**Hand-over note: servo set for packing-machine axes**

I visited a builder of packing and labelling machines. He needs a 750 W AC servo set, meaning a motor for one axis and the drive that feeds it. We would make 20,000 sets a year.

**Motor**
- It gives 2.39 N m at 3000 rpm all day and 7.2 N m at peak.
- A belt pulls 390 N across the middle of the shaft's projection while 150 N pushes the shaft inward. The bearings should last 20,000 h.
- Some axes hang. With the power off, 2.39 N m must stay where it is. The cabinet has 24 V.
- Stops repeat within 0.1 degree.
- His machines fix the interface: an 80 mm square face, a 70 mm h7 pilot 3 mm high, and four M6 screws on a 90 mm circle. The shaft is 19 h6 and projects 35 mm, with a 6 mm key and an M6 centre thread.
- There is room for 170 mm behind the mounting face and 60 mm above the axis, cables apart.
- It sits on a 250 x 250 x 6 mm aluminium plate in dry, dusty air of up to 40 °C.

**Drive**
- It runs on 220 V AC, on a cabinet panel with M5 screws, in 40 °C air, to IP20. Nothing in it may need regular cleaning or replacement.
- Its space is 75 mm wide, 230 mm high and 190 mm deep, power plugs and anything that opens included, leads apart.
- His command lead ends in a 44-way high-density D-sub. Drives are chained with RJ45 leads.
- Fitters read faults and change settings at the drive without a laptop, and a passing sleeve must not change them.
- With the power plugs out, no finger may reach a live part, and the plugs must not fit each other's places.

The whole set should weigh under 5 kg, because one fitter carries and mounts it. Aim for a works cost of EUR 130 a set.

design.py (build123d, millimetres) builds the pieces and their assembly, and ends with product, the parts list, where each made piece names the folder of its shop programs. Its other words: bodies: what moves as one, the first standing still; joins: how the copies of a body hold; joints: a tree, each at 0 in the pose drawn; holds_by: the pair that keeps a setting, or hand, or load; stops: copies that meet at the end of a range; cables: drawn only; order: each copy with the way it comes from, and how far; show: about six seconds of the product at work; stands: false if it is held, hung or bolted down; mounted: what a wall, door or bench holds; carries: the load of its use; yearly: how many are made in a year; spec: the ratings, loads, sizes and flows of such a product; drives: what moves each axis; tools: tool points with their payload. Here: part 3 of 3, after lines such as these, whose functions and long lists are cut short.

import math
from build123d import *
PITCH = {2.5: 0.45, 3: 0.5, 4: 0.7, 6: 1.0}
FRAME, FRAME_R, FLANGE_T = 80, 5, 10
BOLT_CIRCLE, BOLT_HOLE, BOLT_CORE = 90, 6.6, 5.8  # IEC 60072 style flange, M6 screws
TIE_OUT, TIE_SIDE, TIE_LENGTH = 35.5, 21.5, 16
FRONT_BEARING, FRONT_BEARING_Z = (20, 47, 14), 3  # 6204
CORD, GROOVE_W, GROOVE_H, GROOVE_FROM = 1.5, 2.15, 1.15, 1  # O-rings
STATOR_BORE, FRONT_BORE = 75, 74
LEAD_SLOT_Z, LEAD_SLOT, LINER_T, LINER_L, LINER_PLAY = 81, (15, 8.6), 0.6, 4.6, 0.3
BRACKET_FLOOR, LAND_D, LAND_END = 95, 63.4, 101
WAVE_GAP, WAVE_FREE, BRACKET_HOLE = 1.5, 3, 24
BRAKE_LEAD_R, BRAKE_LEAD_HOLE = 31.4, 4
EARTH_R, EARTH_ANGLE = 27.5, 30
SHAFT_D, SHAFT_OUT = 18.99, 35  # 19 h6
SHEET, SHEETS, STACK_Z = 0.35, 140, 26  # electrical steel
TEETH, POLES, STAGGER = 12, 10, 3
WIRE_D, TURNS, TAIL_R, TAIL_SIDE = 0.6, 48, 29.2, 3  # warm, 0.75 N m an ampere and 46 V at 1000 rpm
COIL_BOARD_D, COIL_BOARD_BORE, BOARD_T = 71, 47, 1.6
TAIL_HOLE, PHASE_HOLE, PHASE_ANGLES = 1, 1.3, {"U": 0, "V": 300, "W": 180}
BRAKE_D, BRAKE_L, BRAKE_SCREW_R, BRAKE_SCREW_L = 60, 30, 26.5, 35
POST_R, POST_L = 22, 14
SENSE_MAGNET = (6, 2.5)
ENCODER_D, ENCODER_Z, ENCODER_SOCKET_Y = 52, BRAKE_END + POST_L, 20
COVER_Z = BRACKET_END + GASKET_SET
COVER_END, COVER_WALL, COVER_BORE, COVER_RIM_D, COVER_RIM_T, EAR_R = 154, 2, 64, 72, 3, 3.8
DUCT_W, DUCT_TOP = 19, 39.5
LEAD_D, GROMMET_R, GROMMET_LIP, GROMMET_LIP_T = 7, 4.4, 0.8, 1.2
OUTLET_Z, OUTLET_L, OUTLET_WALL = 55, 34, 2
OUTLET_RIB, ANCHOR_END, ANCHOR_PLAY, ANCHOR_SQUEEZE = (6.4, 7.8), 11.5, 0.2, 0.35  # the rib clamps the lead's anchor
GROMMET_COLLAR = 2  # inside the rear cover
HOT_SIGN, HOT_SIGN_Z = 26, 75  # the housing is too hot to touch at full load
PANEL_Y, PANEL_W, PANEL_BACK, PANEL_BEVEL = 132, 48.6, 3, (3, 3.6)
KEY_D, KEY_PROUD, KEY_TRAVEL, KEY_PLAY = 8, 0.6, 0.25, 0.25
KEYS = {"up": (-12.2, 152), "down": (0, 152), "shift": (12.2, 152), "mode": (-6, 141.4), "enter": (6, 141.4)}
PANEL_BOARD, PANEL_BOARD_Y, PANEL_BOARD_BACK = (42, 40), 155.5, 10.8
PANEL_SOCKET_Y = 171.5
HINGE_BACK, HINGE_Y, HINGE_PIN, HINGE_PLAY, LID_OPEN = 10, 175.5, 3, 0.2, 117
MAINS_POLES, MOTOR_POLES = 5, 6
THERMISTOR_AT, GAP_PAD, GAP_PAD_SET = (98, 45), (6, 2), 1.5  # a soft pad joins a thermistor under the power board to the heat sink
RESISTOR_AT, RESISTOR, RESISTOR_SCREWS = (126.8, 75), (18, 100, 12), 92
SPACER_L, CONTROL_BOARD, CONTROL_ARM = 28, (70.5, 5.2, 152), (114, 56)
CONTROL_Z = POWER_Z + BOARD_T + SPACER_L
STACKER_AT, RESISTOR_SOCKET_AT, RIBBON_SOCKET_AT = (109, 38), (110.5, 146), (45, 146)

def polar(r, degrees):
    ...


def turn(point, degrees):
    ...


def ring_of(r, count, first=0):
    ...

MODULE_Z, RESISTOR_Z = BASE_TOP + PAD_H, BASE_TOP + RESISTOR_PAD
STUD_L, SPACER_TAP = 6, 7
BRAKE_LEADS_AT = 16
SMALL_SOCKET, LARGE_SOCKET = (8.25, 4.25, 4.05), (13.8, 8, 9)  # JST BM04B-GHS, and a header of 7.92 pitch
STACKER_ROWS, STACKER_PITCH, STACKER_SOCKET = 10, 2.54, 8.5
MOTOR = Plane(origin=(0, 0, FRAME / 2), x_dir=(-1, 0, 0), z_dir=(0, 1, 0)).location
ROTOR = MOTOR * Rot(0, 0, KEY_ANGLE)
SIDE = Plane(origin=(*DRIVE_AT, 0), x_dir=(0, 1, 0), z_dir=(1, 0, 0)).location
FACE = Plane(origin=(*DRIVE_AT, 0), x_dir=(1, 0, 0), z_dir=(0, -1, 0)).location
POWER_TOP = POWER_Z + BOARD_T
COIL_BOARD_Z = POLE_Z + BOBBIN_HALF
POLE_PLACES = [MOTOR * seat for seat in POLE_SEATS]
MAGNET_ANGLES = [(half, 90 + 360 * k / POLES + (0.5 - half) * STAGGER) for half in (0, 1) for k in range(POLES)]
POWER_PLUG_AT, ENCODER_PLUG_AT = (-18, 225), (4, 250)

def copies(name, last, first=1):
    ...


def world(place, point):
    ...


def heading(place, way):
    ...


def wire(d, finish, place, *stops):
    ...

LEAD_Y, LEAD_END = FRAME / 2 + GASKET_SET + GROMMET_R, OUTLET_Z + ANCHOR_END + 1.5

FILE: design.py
ENCODER_LEAD_Y, ENCODER_LEAD_Z, PAD_Z = DUCT_TOP - COVER_WALL - ANCHOR_PLAY - GROMMET_COLLAR, COVER_Z + GROMMET_R, COIL_BOARD_Z + BOARD_T
LOOP_R, LOOP_Z = 29.5, 92.5  # the earth core goes three quarters round the rear bracket, so that its lug is screwed on while the bracket is held aside
# The key panel's lead lies in an S, long enough to be plugged while the front is held before the case
PANEL_LOOP = [((46, 172, 1), (1, 0)), ((58, 167.5, 2), (0, -1)), ((46, 163, 3), (-1, 0)), ((34, 162, 3), (-1, 0)), ((27, 158, 3), (0, -1)), ((35, 154, 3), (1, 0)), ((52, 154, 3), (1, 0)),
              ((58, 150, 3), (0, -1)), ((51, 146, 5), (-1, 0))]


def core_wire(d, colour, x, *stops):
    """One core of the power lead: out of the jacket, down through the housing, and on."""
    return wire(d, f"{colour} plastic", MOTOR, ((x * 0.45, LEAD_Y, LEAD_END), (0, 0, 1)), ((x, LEAD_Y, LEAD_SLOT_Z - 4), (0, 0, 1)), ((x, FRAME / 2 - 1.5, LEAD_SLOT_Z + 2.2), (0, -1, 0)), *stops)


def pad(phase):
    return (*polar(TAIL_R, PHASE_ANGLES[phase]), PAD_Z), (0, 0, -1)


# Supply rails
#   Mains, 220 V AC, 4 A on three phases or 7.5 A on one: mains plug R, S, T -> fuses -> rectifier on the heat sink -> bus. Earth: the two screws in the heat sink.
#   Bus, 311 V DC, 3 A: charging resistor, bypassed by the relay -> capacitors -> power module -> motor plug U, V, W (3.2 A, 10.5 A at peak torque; trip at 21.6 A).
#   Control supply, 220 V AC, 0.1 A: L1, L2 -> fuses -> bridge -> flyback -> 15 V, 0.2 A for gate drivers and relay; isolated 5 V, 1 A for control board, display and encoder.
#   Brake, 24 V DC, 0.5 A: the cabinet's supply, through a relay that the brake output of the command socket switches (24 V, 50 mA).
# Loads and inputs
#   Winding: power module -> motor plug -> power lead -> coil board. Frame: the lead's earth core -> lug in the rear bracket.
#   Braking resistor: chopper -> B2 -> the installer's link on the motor plug -> B3 -> resistor socket -> bus.
#   Encoder: 5 V, ground and an RS-485 pair, feedback socket -> encoder lead -> encoder board.
#   Heat: a thermistor on the heat sink and one on the encoder board trip the drive; the resistor has a thermal fuse of its own.
#   Stop: the stop input of the command socket takes the enable off the gate signals' buffer and drops the brake output.
# The set stands unplugged: the installer wires the mains plug, and extension leads join the two lead plugs to motor plug and feedback socket.
CABLES = [
    wire(LEAD_D, "black rubber", Pos(), ((0, LEAD_END, FRAME / 2 + LEAD_Y), (0, -1, 0)), ((0, OUTLET_Z - 1.5, FRAME / 2 + LEAD_Y), (0, -1, 0)), ((6.5, 32, 105), (0.4, 0, 1)), ((15.5, 57, 125), (0.1, 1, 0.1)),
         ((12, 145, 116), (-0.1, 1, -0.45)), ((2.4, 178, 82), (-0.25, 0.5, -1)), ((-13, 198, 28), (-0.2, 0.2, -1)), ((*POWER_PLUG_AT, 5), (0, 1, 0))),
    wire(LEAD_D, "black rubber", Pos(), ((0, ENCODER_LEAD_Z, FRAME / 2 + ENCODER_LEAD_Y), (0, 0, 1)), ((1, ENCODER_LEAD_Z, 100), (0.05, 0, 1)), ((6, 130, 124), (0.15, 1, 0.15)),
         ((6, 182, 113), (-0.1, 1, -0.7)), ((-3, 208, 74), (-0.1, 0.35, -1)), ((1, 223, 30), (0.15, 0.2, -1)), ((*ENCODER_PLUG_AT, 7), (0, 1, 0))),
    core_wire(1.8, "red", 4.5, ((5.4, 33.5, 83.8), (0.2, -1, 0.15)), ((16, 24.5, 86), (0.8, -0.6, 0.1)), ((27.5, 8, 88), (0.4, -1, 0)), pad("U")),
    core_wire(1.8, "yellow", 2.5, ((3, 33, 83.8), (0.1, -1, 0.15)), ((12, 22, 86.5), (0.8, -0.6, 0.1)), ((24.5, 2, 87), (0.1, -1, 0)), ((20, -18, 88), (-0.6, -0.8, 0)), pad("V")),
    core_wire(1.8, "blue", -2.5, ((-3, 33, 83.8), (-0.1, -1, 0.15)), ((-13, 22, 87), (-0.8, -0.6, 0.1)), ((-26, 8, 88), (-0.5, -1, 0)), pad("W")),
    core_wire(1.8, "green", -4.5, ((-5.4, 33.5, 83.8), (-0.2, -1, 0.15)), ((-11, 28, 89.5), (-0.7, -0.4, 0.5)), *[((*polar(LOOP_R, a), LOOP_Z), (*polar(1, a + 90), 0)) for a in range(135, 360, 50)],
              ((*turn((EARTH_R, -9), EARTH_ANGLE), BRACKET_FLOOR - 1.6), (*polar(1, EARTH_ANGLE + 90), 0))),
    *[core_wire(1.2, "white", s * 0.8, ((s * 0.8, 35.5, 83.5), (0, -1, 0.05)), ((s * 0.8, BRAKE_LEAD_R, 88.5), (0, 0, 1)), ((s * 0.8, BRAKE_LEAD_R, 103), (0, 0, 1)),
                ((s * 0.8, 32.3, 113), (0, 0, 1)), ((s * 0.8, BRAKE_D / 2, LAND_END + BRAKE_LEADS_AT), (0, -1, 0.3))) for s in (-1, 1)],
    *[wire(0.9, f"{colour} plastic", MOTOR, ((x, ENCODER_LEAD_Y, ENCODER_LEAD_Z), (0, -1, 0)), ((x, 33.6, ENCODER_LEAD_Z + 3), (0, 0, 1)), ((x, 34.6, 126), (0, 0, 1)), ((x, 27, 134.5), (0, -1, 0.3)),
           ((x, ENCODER_SOCKET_Y, ENCODER_Z - SMALL_SOCKET[2] - 1), (0, 0, 1))) for x, colour in ((-1.9, "red"), (-0.6, "black"), (0.6, "blue"), (1.9, "white"))],
    *[wire(2, "white plastic", SIDE, ((RESISTOR_AT[0] + s * 3, RESISTOR_AT[1] + RESISTOR[1] / 2 - 9, RESISTOR_Z + 8), (0, 1, 0)), ((RESISTOR_AT[0] + s * 3, 132, 2), (-0.1, 0.6, 1)),
           ((RESISTOR_SOCKET_AT[0] + 8, RESISTOR_SOCKET_AT[1] + s * 4, 10), (-1, 0.2, 0)), ((RESISTOR_SOCKET_AT[0], RESISTOR_SOCKET_AT[1] + s * 4, POWER_TOP + LARGE_SOCKET[2] + 1), (0, 0, -1))) for s in (-1, 1)],
    *[wire(0.9, "grey plastic", SIDE, ((PANEL_BOARD_BACK + BOARD_T + SMALL_SOCKET[2] + 1, PANEL_SOCKET_Y, x), (1, 0, 0)), *[((a, b, c + x), (*way, 0)) for (a, b, c), way in PANEL_LOOP],
           ((RIBBON_SOCKET_AT[0], RIBBON_SOCKET_AT[1] + x, CONTROL_Z - SMALL_SOCKET[2] - 1), (0, 0, 1))) for x in (-1.9, -0.6, 0.6, 1.9)],
]

AHEAD, BEHIND, ABOVE, RIGHT, LEFT = [0, -1, 0], [0, 1, 0], [0, 0, 1], [1, 0, 0], [-1, 0, 0]
TERMINALS = {"Mains": MAINS_POLES, "Motor": MOTOR_POLES}


def put(names, way=None, travel=30, **more):
    return {"put": [names] if isinstance(names, str) else names, **({"from": way, "travel": travel} if way else {}), **more}


def group(name, *steps):
    return {"group": name, "steps": list(steps)}


def stack(name, piece):
    """The sheets pile up in the choke of their die, where heat sets their varnish"""
    first, *rest = copies(piece, SHEETS)
    return group(name, put(first), *[put(sheet, BEHIND, 5) for sheet in rest])


ORDER = [
    stack("teeth", "Tooth lamination"), stack("yoke", "Yoke lamination"), stack("rotor core", "Rotor lamination"),
    *[group(f"pole {k}", put(f"Bobbin-{k}"), put(f"Coil-{k}", in_place="wound")) for k in range(1, TEETH + 1)],
    group("stator", put("@teeth"), *[put(f"@pole {k + 1}", heading(place, (0, 0, 1)), 15) for k, place in enumerate(POLE_PLACES)], put("@yoke", AHEAD, 60)),
    group("flange", put("Front flange-1"), put("Front seal-1", BEHIND, 15), put(["Front bearing inner-1", "Front bearing outer-1"], AHEAD, 25), put("Circlip-1", AHEAD, 10)),
    # A sleeve presses each bearing on by its inner ring: the front one while the rear bearing's shoulder stands on a hollow anvil, the rear one while the output end stands on it
    group("rotor", put("Shaft-1"), put("Balancing ring-1", BEHIND, 120), put("@rotor core", BEHIND, 120), put("Balancing ring-2", BEHIND, 70),
          *[put(f"Magnet-{k + 1}", heading(ROTOR, (*polar(1, angle), 0)), 10) for k, (_, angle) in enumerate(MAGNET_ANGLES)],
          put("Magnet wrap-1", in_place="wound"), put("@flange", AHEAD, 65), put(["Rear bearing inner-1", "Rear bearing outer-1"], BEHIND, 60)),
    group("bracket", put("Rear bracket-1"), put("Rear seal-1", AHEAD, 10), put("Lead sleeve-1", BEHIND, 10), put("Earth lug-1", AHEAD, 15), put("Board screw-4", AHEAD, 20), put("Wave spring-1", AHEAD, 20)),
    group("magnet hub", put("Magnet hub-1"), put("Encoder magnet-1", BEHIND, 10)),
    group("encoder", put("Encoder board-1"), put("Signal socket-1", AHEAD, 10), put("Signal plug-1", AHEAD, 10)),
    group("rear cover", put("Rear cover-1"), put("Grommet-1", AHEAD, 15)),
    group("power stage", put("Power board-1"), put(["Power module-1", "Rectifier-1", "Charge lamp-1"], LEFT, 15),
          *[put([f"{name} header-1", *copies(f"{name} header pin", poles)], LEFT, 15) for name, poles in TERMINALS.items()],
          put([*copies("Bus capacitor", 2), "Resistor socket-1", "Stacking header-1"], RIGHT, 15)),
    group("controller", put("Control board-1"), put(["Command socket-1", "Command socket insert-1"], LEFT, 20), put(["Feedback socket-1", "Feedback socket insert-1"], LEFT, 20),
          put([*copies("Bus jack", 2), "Stacking socket-1", "Signal socket-3"], LEFT, 20), put("Signal plug-3", LEFT, 10)),
    group("key panel", put("Display board-1"), put("Display-1", AHEAD, 10), put("Display-2", AHEAD, 10), *[put([f"Key switch-{k}", f"Key plunger-{k}"], AHEAD, 10) for k in range(1, 6)],
          put(copies("Key cap", 5), AHEAD, 10), put("Signal socket-2", BEHIND, 10)),
    group("front", put("Front-1"), put("@key panel", BEHIND, 35), put(copies("Panel screw", 4), BEHIND, 30), put("Overlay-1", AHEAD, 10), put("Signal plug-2", BEHIND, 15)),

    group("drive", put("Heat sink-1"), put("Insulating sheet-1", RIGHT, 50), put("Gap pad-1", RIGHT, 50), put("Braking resistor-1", RIGHT, 50), put(copies("Board screw", 6, 5), RIGHT, 50),
          put("@power stage", RIGHT, 50), put(copies("Module screw", 3), RIGHT, 50), put([*copies("Board screw", 8, 7), *copies("Board spacer", 5)], RIGHT, 50), put("Resistor plug-1", RIGHT, 30),
          put("@controller", RIGHT, 30), put(copies("Board screw", 13, 9), RIGHT, 20), put("Case-1", RIGHT, 60), put("@front", AHEAD, 45), put("Flip cover-1", ABOVE, 20),
          *[put([f"{name} plug-1", *copies(f"{name} plug contact", poles)], AHEAD, 25) for name, poles in TERMINALS.items()],
          put(copies("Earth screw", 2), AHEAD, 25), put(["Rating label-1", "Warning label-1"], RIGHT, 5)),
    put("Housing-1"), put("@stator", BEHIND, 80), put("Stator resin-1", in_place="poured"), put("Coil board-1", BEHIND, 15),
    put("Slot liner-1", ABOVE, 10), put("Outlet gasket-1", ABOVE, 10), put("Lead anchor-1", ABOVE, 15), put("Cable outlet-1", ABOVE, 20), put(copies("Outlet screw", 4), ABOVE, 20),
    put("@bracket", BEHIND, 20), put(copies("Tie screw", 8, 5), BEHIND, 25),
    put("@rotor", AHEAD, 140), put(copies("Tie screw", 4), AHEAD, 25),
    put(["Brake body-1", "Brake coil-1", "Brake disc-1"], BEHIND, 45), put(copies("Brake screw", 3), BEHIND, 45), put("@magnet hub", BEHIND, 15), put("Set screw-1", heading(ROTOR, (0, 1, 0)), 10),
    put(copies("Encoder post", 3), BEHIND, 20), put("@encoder", BEHIND, 20), put(copies("Board screw", 3), BEHIND, 15),
    put("Cover gasket-1", BEHIND, 60), put("@rear cover", BEHIND, 60), put(copies("Cover screw", 4), BEHIND, 70),
    put("Shaft key-1", AHEAD, 30), put(["Nameplate-1", "Hot sign-1"], RIGHT, 5), put(["Power lead plug-1", "Encoder lead plug-1"], BEHIND, 20), put("@drive", LEFT, 30),
]


def made(folder, material, finish, **more):
    return {"folder": folder, "material": material, "finish": finish, **more}


def bought(name, material, finish, grams, **more):
    return {"bought": name, "material": material, "finish": finish, "grams": grams, **more}


def thread(male, d, start, end):
    return {"male": male, "d": d, "pitch": PITCH[d], "from": list(start), "to": list(end)}


def spacer_threads(length):
    return [thread(True, 3, (0, 0, 0), (0, 0, -STUD_L)), thread(False, 3, (0, 0, length), (0, 0, length - SPACER_TAP))]


def bonded(piece):
    sheets = copies(piece, SHEETS)
    return [[a, b, "glue"] for a, b in zip(sheets, sheets[1:])]


BEIGE, PALE_GREEN = "#c4c2bd plastic", "#aab69c plastic"
LAMINATION = "electrical steel M270-35A"  # with an insulating, bonding varnish on both faces
# Rotor, teeth and yoke would nest in one strip; the press gives one piece a stroke, so each has a die of its own
BRAKE = "spring-applied holding brake 24 V 11 W 3.2 N m, 60 x 30"
SWITCH = "tact switch 6 x 6 x 7, 12 V 50 mA"
HEADER, PLUG = "coded finger-safe terminal header, {} ways of 7.5, 400 V 16 A", "coded spring-clamp terminal plug, {} ways of 7.5, 400 V 16 A"
RATED_TORQUE, PEAK_TORQUE, RATED_RPM = 2.39, 7.2, 3000

product = {
    "name": "750 W AC servo motor and drive set",
    "yearly": 20000,
    "pieces": {
        "Housing": made("housing", "aluminium 6063-T6", "aluminium"),
        "Front flange": made("front_flange", "aluminium A380", "aluminium"),
        "Rear bracket": made("rear_bracket", "aluminium A380", "aluminium"),
        "Shaft": made("shaft", "alloy steel 42CrMo4", "steel"),  # bought as bar that is tempered to 30 HRC
        "Tooth lamination": made("tooth_lamination", LAMINATION, "steel"),
        "Yoke lamination": made("yoke_lamination", LAMINATION, "steel"),
        "Rotor lamination": made("rotor_lamination", LAMINATION, "steel"),
        "Balancing ring": made("balancing_ring", "aluminium 5052-H32", "aluminium"),
        "Bobbin": made("bobbin", "PA6-GF30 V0", "white plastic"),
        "Coil board": made("coil_board", "FR4", "green plastic"),
        "Magnet hub": made("magnet_hub", "brass C360", "brass"),
        "Encoder board": made("encoder_board", "FR4", "green plastic"),
        "Rear cover": made("rear_cover", "PA6-GF30 V0", "black plastic"),
        "Cover gasket": made("cover_gasket", "foam", "black rubber"),  # both gaskets are closed-cell EPDM
        "Cable outlet": made("cable_outlet", "PA6-GF30 V0", "black plastic"),
        "Outlet gasket": made("outlet_gasket", "foam", "black rubber"),
        "Nameplate": made("nameplate", "PET", "#dfe2e8 plastic"),
        "Heat sink": made("heat_sink", "aluminium A380", "aluminium"),
        "Case": made("case", "PC-ABS V0", BEIGE),
        "Front": made("front", "PC-ABS V0", BEIGE),
        "Flip cover": made("flip_cover", "PC", "#55555c clear", flexible=True),
        "Overlay": made("overlay", "PET", "#48555f plastic"),
        "Key cap": made("key_cap", "ABS", "#d8dce0 plastic"),
        "Rating label": made("rating_label", "PET", "#dfe2e8 plastic"),
        "Warning label": made("warning_label", "PET", "#dfe2e8 plastic"),
        "Insulating sheet": made("insulating_sheet", "PC V0", "black plastic"),
        "Power board": made("power_board", "FR4", "green plastic"),
        "Control board": made("control_board", "FR4", "green plastic"),
        "Display board": made("display_board", "FR4", "green plastic"),
        "Tie screw": {"bought": f"ISO4762 M4x{TIE_LENGTH}", "finish": "blackened steel"},
        "Brake screw": {"bought": f"ISO4762 M3x{BRAKE_SCREW_L}"},
        "Cover screw": {"bought": "ISO4762 M3x10", "finish": "blackened steel"},
        "Outlet screw": {"bought": "ISO7045 M2.5x6", "finish": "blackened steel"},
        "Board screw": {"bought": "ISO7045 M3x6"},
        "Module screw": {"bought": "ISO7045 M3x10"},
        "Earth screw": {"bought": "ISO7045 M4x6", "finish": "chrome"},
        "Panel screw": {"bought": "TAPPING 2.2x6.5"},
        "Set screw": {"bought": "ISO4026 M3x4"},
        "Front seal": {"bought": f"ORING {FRONT_BORE - 2.5}x{CORD}"},
        "Rear seal": {"bought": f"ORING {STATOR_BORE - 2.5}x{CORD}"},
        "Front bearing outer": {"bought": "BEARING 6204", "finish": "brass", "grams": 78},
        "Front bearing inner": {"bought": "BEARING 6204", "grams": 28},
        "Rear bearing outer": {"bought": "BEARING 6202", "grams": 33},
        "Rear bearing inner": {"bought": "BEARING 6202", "grams": 12},
        "Encoder magnet": bought(f"NdFeB N35SH disc magnet {SENSE_MAGNET[0]} x {SENSE_MAGNET[1]}, magnetised across its diameter", "NdFeB", "chrome", 0.5),
        "Circlip": bought("internal circlip DIN 472 47 x 1.75", "spring steel", "blackened steel", 7, flexible=True),
        "Wave spring": bought(f"wave washer 34.6 x 29.6 x 0.4, {WAVE_FREE} high when free", "spring steel", "blackened steel", 0.8, flexible=True),
        "Shaft key": bought("parallel key DIN 6885 AB 6 x 6 x 25", "steel C45", "steel", 7),
        "Coil": bought(f"enamelled copper wire {WIRE_D}, class F, {TURNS} turns", "copper", "copper", 15.5),
        "Stator resin": bought("filled potting epoxy, class F", "epoxy", "black plastic", 50),
        "Magnet": bought("NdFeB N42SH arc magnet 12 x 3 x 24.5", "NdFeB", "chrome", 5.6),
        "Magnet wrap": bought("resin-bonded glass fibre banding tape 0.2", "glass fibre", "#c9b26b plastic", 2.5),
        "Brake body": bought(BRAKE, "steel", "zinc steel", 390, threads=[thread(False, 3, (*at, BRAKE_L), (*at, BRAKE_L - STUD_L - 1.5)) for at in ring_of(POST_R, 3, -90)]),
        "Brake coil": bought(BRAKE, "epoxy", "copper", 60),
        "Lead sleeve": bought("insulating sleeve 4 x 0.4", "silicone", "white rubber", 0.1),
        "Brake disc": bought(BRAKE, "steel", "#5a4632 plastic", 30),
        "Encoder post": bought(f"insulating hexagon spacer M3 x {POST_L}, male and female", "PPS-GF40", "black plastic", 0.6, threads=spacer_threads(POST_L)),  # keeps the brake's heat from the encoder
        "Board spacer": bought(f"hexagon spacer M3 x {SPACER_L}, male and female", "brass C360", "brass", 6, threads=spacer_threads(SPACER_L)),
        "Grommet": bought("slide-in strain-relief grommet, moulded onto its lead of 7", "rubber NBR", "black rubber", 0.4),
        "Lead anchor": bought("strain-relief block, moulded onto its lead of 7", "rubber NBR", "black rubber", 1.2),
        "Slot liner": bought(f"insulating sleeve 12.5 x {LINER_T}", "silicone", "white rubber", 0.1),
        "Earth lug": bought("crimp ring terminal M3, 1 mm2", "copper", "zinc steel", 0.5),
        "Hot sign": bought(f"self-adhesive hot-surface sign ISO 7010 W017, {HOT_SIGN} wide, for 120 C", "PET", "#f2c500 plastic", 0.1),
        "Power lead plug": bought("free plug, 6 ways, 600 V 13 A", "PA6", "white plastic", 6),
        "Encoder lead plug": bought("free plug, 9 ways, 250 V 5 A", "PA6", "white plastic", 8),
        "Signal socket": bought("JST GH header, 4 ways, 50 V 1 A, 105 C", "PA6", "white plastic", 0.2),
        "Signal plug": bought("JST GH plug, 4 ways, 50 V 1 A, 105 C", "PA6", "white plastic", 0.1),
        "Resistor socket": bought("keyed header, 2 ways of 7.92, 400 V 10 A", "PA6", "white plastic", 1),
        "Resistor plug": bought("keyed plug, 2 ways of 7.92, 400 V 10 A", "PA6", "white plastic", 1),
        "Stacking header": bought(f"stacking pin header 2 x {STACKER_ROWS}, 3 A", "PBT-GF30", "black plastic", 3.7),
        "Stacking socket": bought(f"pin socket 2 x {STACKER_ROWS}, 3 A", "PBT-GF30", "black plastic", 1.9),
        "Mains header": bought(HEADER.format(MAINS_POLES), "PA6", PALE_GREEN, 3.2),
        "Mains header pin": bought(HEADER.format(MAINS_POLES), "brass C360", "zinc steel", 0.16),
        "Mains plug": bought(PLUG.format(MAINS_POLES), "PA6", PALE_GREEN, 9.5, inside="#20241e plastic"),
        "Mains plug contact": bought(PLUG.format(MAINS_POLES), "copper", "zinc steel", 0.3),
        "Motor header": bought(HEADER.format(MOTOR_POLES), "PA6", PALE_GREEN, 4),
        "Motor header pin": bought(HEADER.format(MOTOR_POLES), "brass C360", "zinc steel", 0.16),
        "Motor plug": bought(PLUG.format(MOTOR_POLES), "PA6", PALE_GREEN, 11.2, inside="#20241e plastic"),
        "Motor plug contact": bought(PLUG.format(MOTOR_POLES), "copper", "zinc steel", 0.3),
        "Command socket": bought("D-sub socket, 44 ways, right angle", "steel", "blackened steel", 12),
        "Command socket insert": bought("D-sub socket, 44 ways, right angle", "PBT-GF30", "black plastic", 4, inside="chrome"),
        "Feedback socket": bought("MDR socket, 20 ways, right angle", "zinc", "chrome", 9),
        "Feedback socket insert": bought("MDR socket, 20 ways, right angle", "PBT-GF30", "black plastic", 1),
        "Bus jack": bought("RJ45 jack 8P8C, right angle", "PBT-GF30", "black plastic", 3),
        "Charge lamp": bought("red LED 3 mm in a right-angle holder, 2 V 2 mA", "PA6", "#401010 plastic", 0.3),
        "Display": bought("LED display, 3 digits, common anode, 2 V 10 mA", "PC", "black plastic", 1.5, inside="white plastic"),
        "Key switch": bought(SWITCH, "PA6", "black plastic", 0.3),
        "Key plunger": bought(SWITCH, "PA6", "black plastic", 0.1),
        "Power module": bought("intelligent power module STGIPS20C60-H, 600 V 20 A, 40 A peak, 20 W loss", "epoxy", "black plastic", 13),
        "Rectifier": bought("three-phase bridge rectifier GUO40-08NO1, 800 V 40 A, 6 W loss", "epoxy", "black plastic", 8.5),
        "Gap pad": bought(f"thermal gap pad {GAP_PAD[0]} x {GAP_PAD[1]}, self-adhesive", "silicone", "grey rubber", 0.1),
        "Bus capacitor": bought("snap-in electrolytic capacitor 470 uF 400 V, 105 C", "aluminium", "black plastic", 42),
        "Braking resistor": bought("aluminium-cased braking resistor 50 ohm 40 W with thermal fuse", "aluminium", "aluminium", 45),
    },
    "bodies": {
        "frame": ["Housing-1"],
        "rotor": ["Shaft-1", "Shaft key-1", "Front bearing inner-1", "Rear bearing inner-1", *copies("Rotor lamination", SHEETS), *copies("Magnet", 2 * POLES), "Magnet wrap-1",
                  *copies("Balancing ring", 2), "Brake disc-1", "Magnet hub-1", "Set screw-1", "Encoder magnet-1"],
        "flip cover": ["Flip cover-1"],
        **{f"{name} key": [f"Key cap-{k}", f"Key plunger-{k}"] for k, name in enumerate(KEYS, 1)},
    },
    "joins": [
        *bonded("Tooth lamination"), *bonded("Yoke lamination"), *bonded("Rotor lamination"),
        *[[f"{a}-{k}", b.format(k), "glue"] for k in (1, SHEETS // 2, SHEETS) for a, b in (("Tooth lamination", "Yoke lamination-{}"), ("Rotor lamination", "Shaft-1"))],
        *[[sheet, "Housing-1", "press"] for sheet in copies("Yoke lamination", SHEETS)],
        *[[f"Coil-{k}", f"Bobbin-{k}", "linked"] for k in range(1, TEETH + 1)],
        *[[f"Coil-{k}", "Coil board-1", "solder"] for k in range(1, TEETH + 1)],
        *[["Stator resin-1", part, "glue"] for part in ("Housing-1", *copies("Bobbin", TEETH), *copies("Coil", TEETH), *[f"{ring} lamination-{k}" for ring in ("Tooth", "Yoke") for k in (1, SHEETS)])],
        *[[f"Magnet-{k + 1}", other, "glue"] for k, (half, _) in enumerate(MAGNET_ANGLES) for other in (f"Balancing ring-{half + 1}", "Magnet wrap-1")],
        ["Balancing ring-1", "Rotor lamination-1", "glue"], ["Balancing ring-2", f"Rotor lamination-{SHEETS}", "glue"],
        ["Front bearing inner-1", "Shaft-1", "press"], ["Rear bearing inner-1", "Shaft-1", "press"], ["Shaft key-1", "Shaft-1", "press"], ["Encoder magnet-1", "Magnet hub-1", "glue"],
        ["Lead sleeve-1", "Rear bracket-1", "press"], ["Slot liner-1", "Housing-1", "press"],
        # Every screw of the motor is set with a locking paste that a hand tool undoes
        *[[screw, "Rear bracket-1", "glue"] for screw in (*copies("Brake screw", 3), *copies("Cover screw", 4), "Board screw-4")],
        *[[screw, "Housing-1", "glue"] for screw in (*copies("Tie screw", 8), *copies("Outlet screw", 4))],
        *[[f"Encoder post-{k}", other, "glue"] for k in (1, 2, 3) for other in ("Brake body-1", f"Board screw-{k}")], ["Set screw-1", "Magnet hub-1", "glue"],
        ["Nameplate-1", "Housing-1", "glue"], ["Hot sign-1", "Housing-1", "glue"], ["Rating label-1", "Case-1", "glue"], ["Warning label-1", "Case-1", "glue"], ["Overlay-1", "Front-1", "glue"], ["Insulating sheet-1", "Heat sink-1", "glue"],
        ["Gap pad-1", "Heat sink-1", "glue"], ["Case-1", "Heat sink-1", "snap"], ["Front-1", "Case-1", "snap"],
        # The bus capacitors also stand in a bead of silicone, and module, rectifier and resistor on thermal paste
        *[[part, "Power board-1", "solder"] for part in ("Power module-1", "Rectifier-1", "Mains header-1", "Motor header-1", "Charge lamp-1", "Resistor socket-1", "Stacking header-1", *copies("Bus capacitor", 2))],
        *[[part, "Control board-1", "solder"] for part in ("Command socket-1", "Feedback socket-1", "Stacking socket-1", "Signal socket-3", *copies("Bus jack", 2))],
        *[[part, "Display board-1", "solder"] for part in ("Signal socket-2", *copies("Display", 2), *copies("Key switch", 5))],
        ["Signal socket-1", "Encoder board-1", "solder"],
        *[[f"Key cap-{k}", f"Key plunger-{k}", "press"] for k in range(1, 6)],
        # The plugs are pushed in by hand: their contacts grip, and those inside also latch
        *[[f"Signal plug-{k}", f"Signal socket-{k}", "press"] for k in (1, 2, 3)],
        ["Resistor plug-1", "Resistor socket-1", "press"], ["Mains plug-1", "Mains header-1", "press"], ["Motor plug-1", "Motor header-1", "press"],
        *[join for name, poles in TERMINALS.items() for pin, contact in zip(copies(f"{name} header pin", poles), copies(f"{name} plug contact", poles))
          for join in ([pin, "Power board-1", "solder"], [contact, pin, "press"])],
    ],
    "joints": [
        {"name": "shaft", "type": "hinge", "on": "frame", "moves": "rotor", "at": world(MOTOR, (0, 0, FRONT_BEARING_Z + FRONT_BEARING[2] / 2)), "axis": AHEAD},
        {"name": "flip cover", "type": "hinge", "on": "frame", "moves": "flip cover", "at": world(FACE, (0, HINGE_Y, -HINGE_BACK)), "axis": RIGHT, "range": [0, LID_OPEN], "holds_by": ["Flip cover-1", "Front-1"]},
        *[{"name": f"{name} key", "type": "slide", "on": "frame", "moves": f"{name} key", "at": world(FACE, (*at, -PANEL_BACK)), "axis": BEHIND, "range": [0, KEY_TRAVEL]} for name, at in KEYS.items()],
    ],
    "stops": [
        *[{"joint": "flip cover", "at": end, "between": ["Flip cover-1", "Front-1"]} for end in (0, LID_OPEN)],
        *[{"joint": f"{name} key", "at": end, "between": [f"Key plunger-{k}", f"Key switch-{k}"]} for k, name in enumerate(KEYS, 1) for end in (0, KEY_TRAVEL)],
    ],
    "drives": [{"joint": "shaft", "by": [f"Tooth lamination-{SHEETS // 4}", "Magnet-1"], "rated": RATED_TORQUE, "peak": PEAK_TORQUE, "speed": RATED_RPM * 6, "brake": True}],
    "tools": [{"on": "Shaft-1", "at": world(MOTOR, (0, 0, -SHAFT_OUT / 2)), "payload_kg": 40}],
    "cables": CABLES,
    # The power lead's cores go through the gasket and are soldered as the outlet goes on, while the housing's rear is open; cables have no step
    "order": ORDER,
    "show": [
        {"move": {"mode key": KEY_TRAVEL}, "seconds": 0.3}, {"move": {"mode key": 0, "up key": KEY_TRAVEL}, "seconds": 0.3}, {"move": {"up key": 0, "shaft": 90}, "seconds": 0.7},
        {"move": {"shaft": -180}, "seconds": 1}, {"move": {"shaft": 720, "flip cover": LID_OPEN}, "seconds": 2, "steady": True}, {"move": {"shaft": 1440, "flip cover": 0}, "seconds": 1.7, "steady": True},
    ],
    "carries": [{"on": ["Shaft-1"], "newtons": 390}, {"on": ["Shaft-1"], "newtons": 150, "way": BEHIND}],
    "stands": False,
    "mounted": ["Front flange-1", "Heat sink-1"],  # the motor bolts to its machine, the drive to a cabinet's panel
    "spec": {
        "grams": 4200,
        "volts": 220, "watts": 750, "ip": 20,
        "mates": [["Front flange-1", f"PCD {BOLT_CIRCLE}"], ["Shaft-1", "M6"]],
        "loads": [{"joint": "shaft", "newton_metres": PEAK_TORQUE}],
    },
}
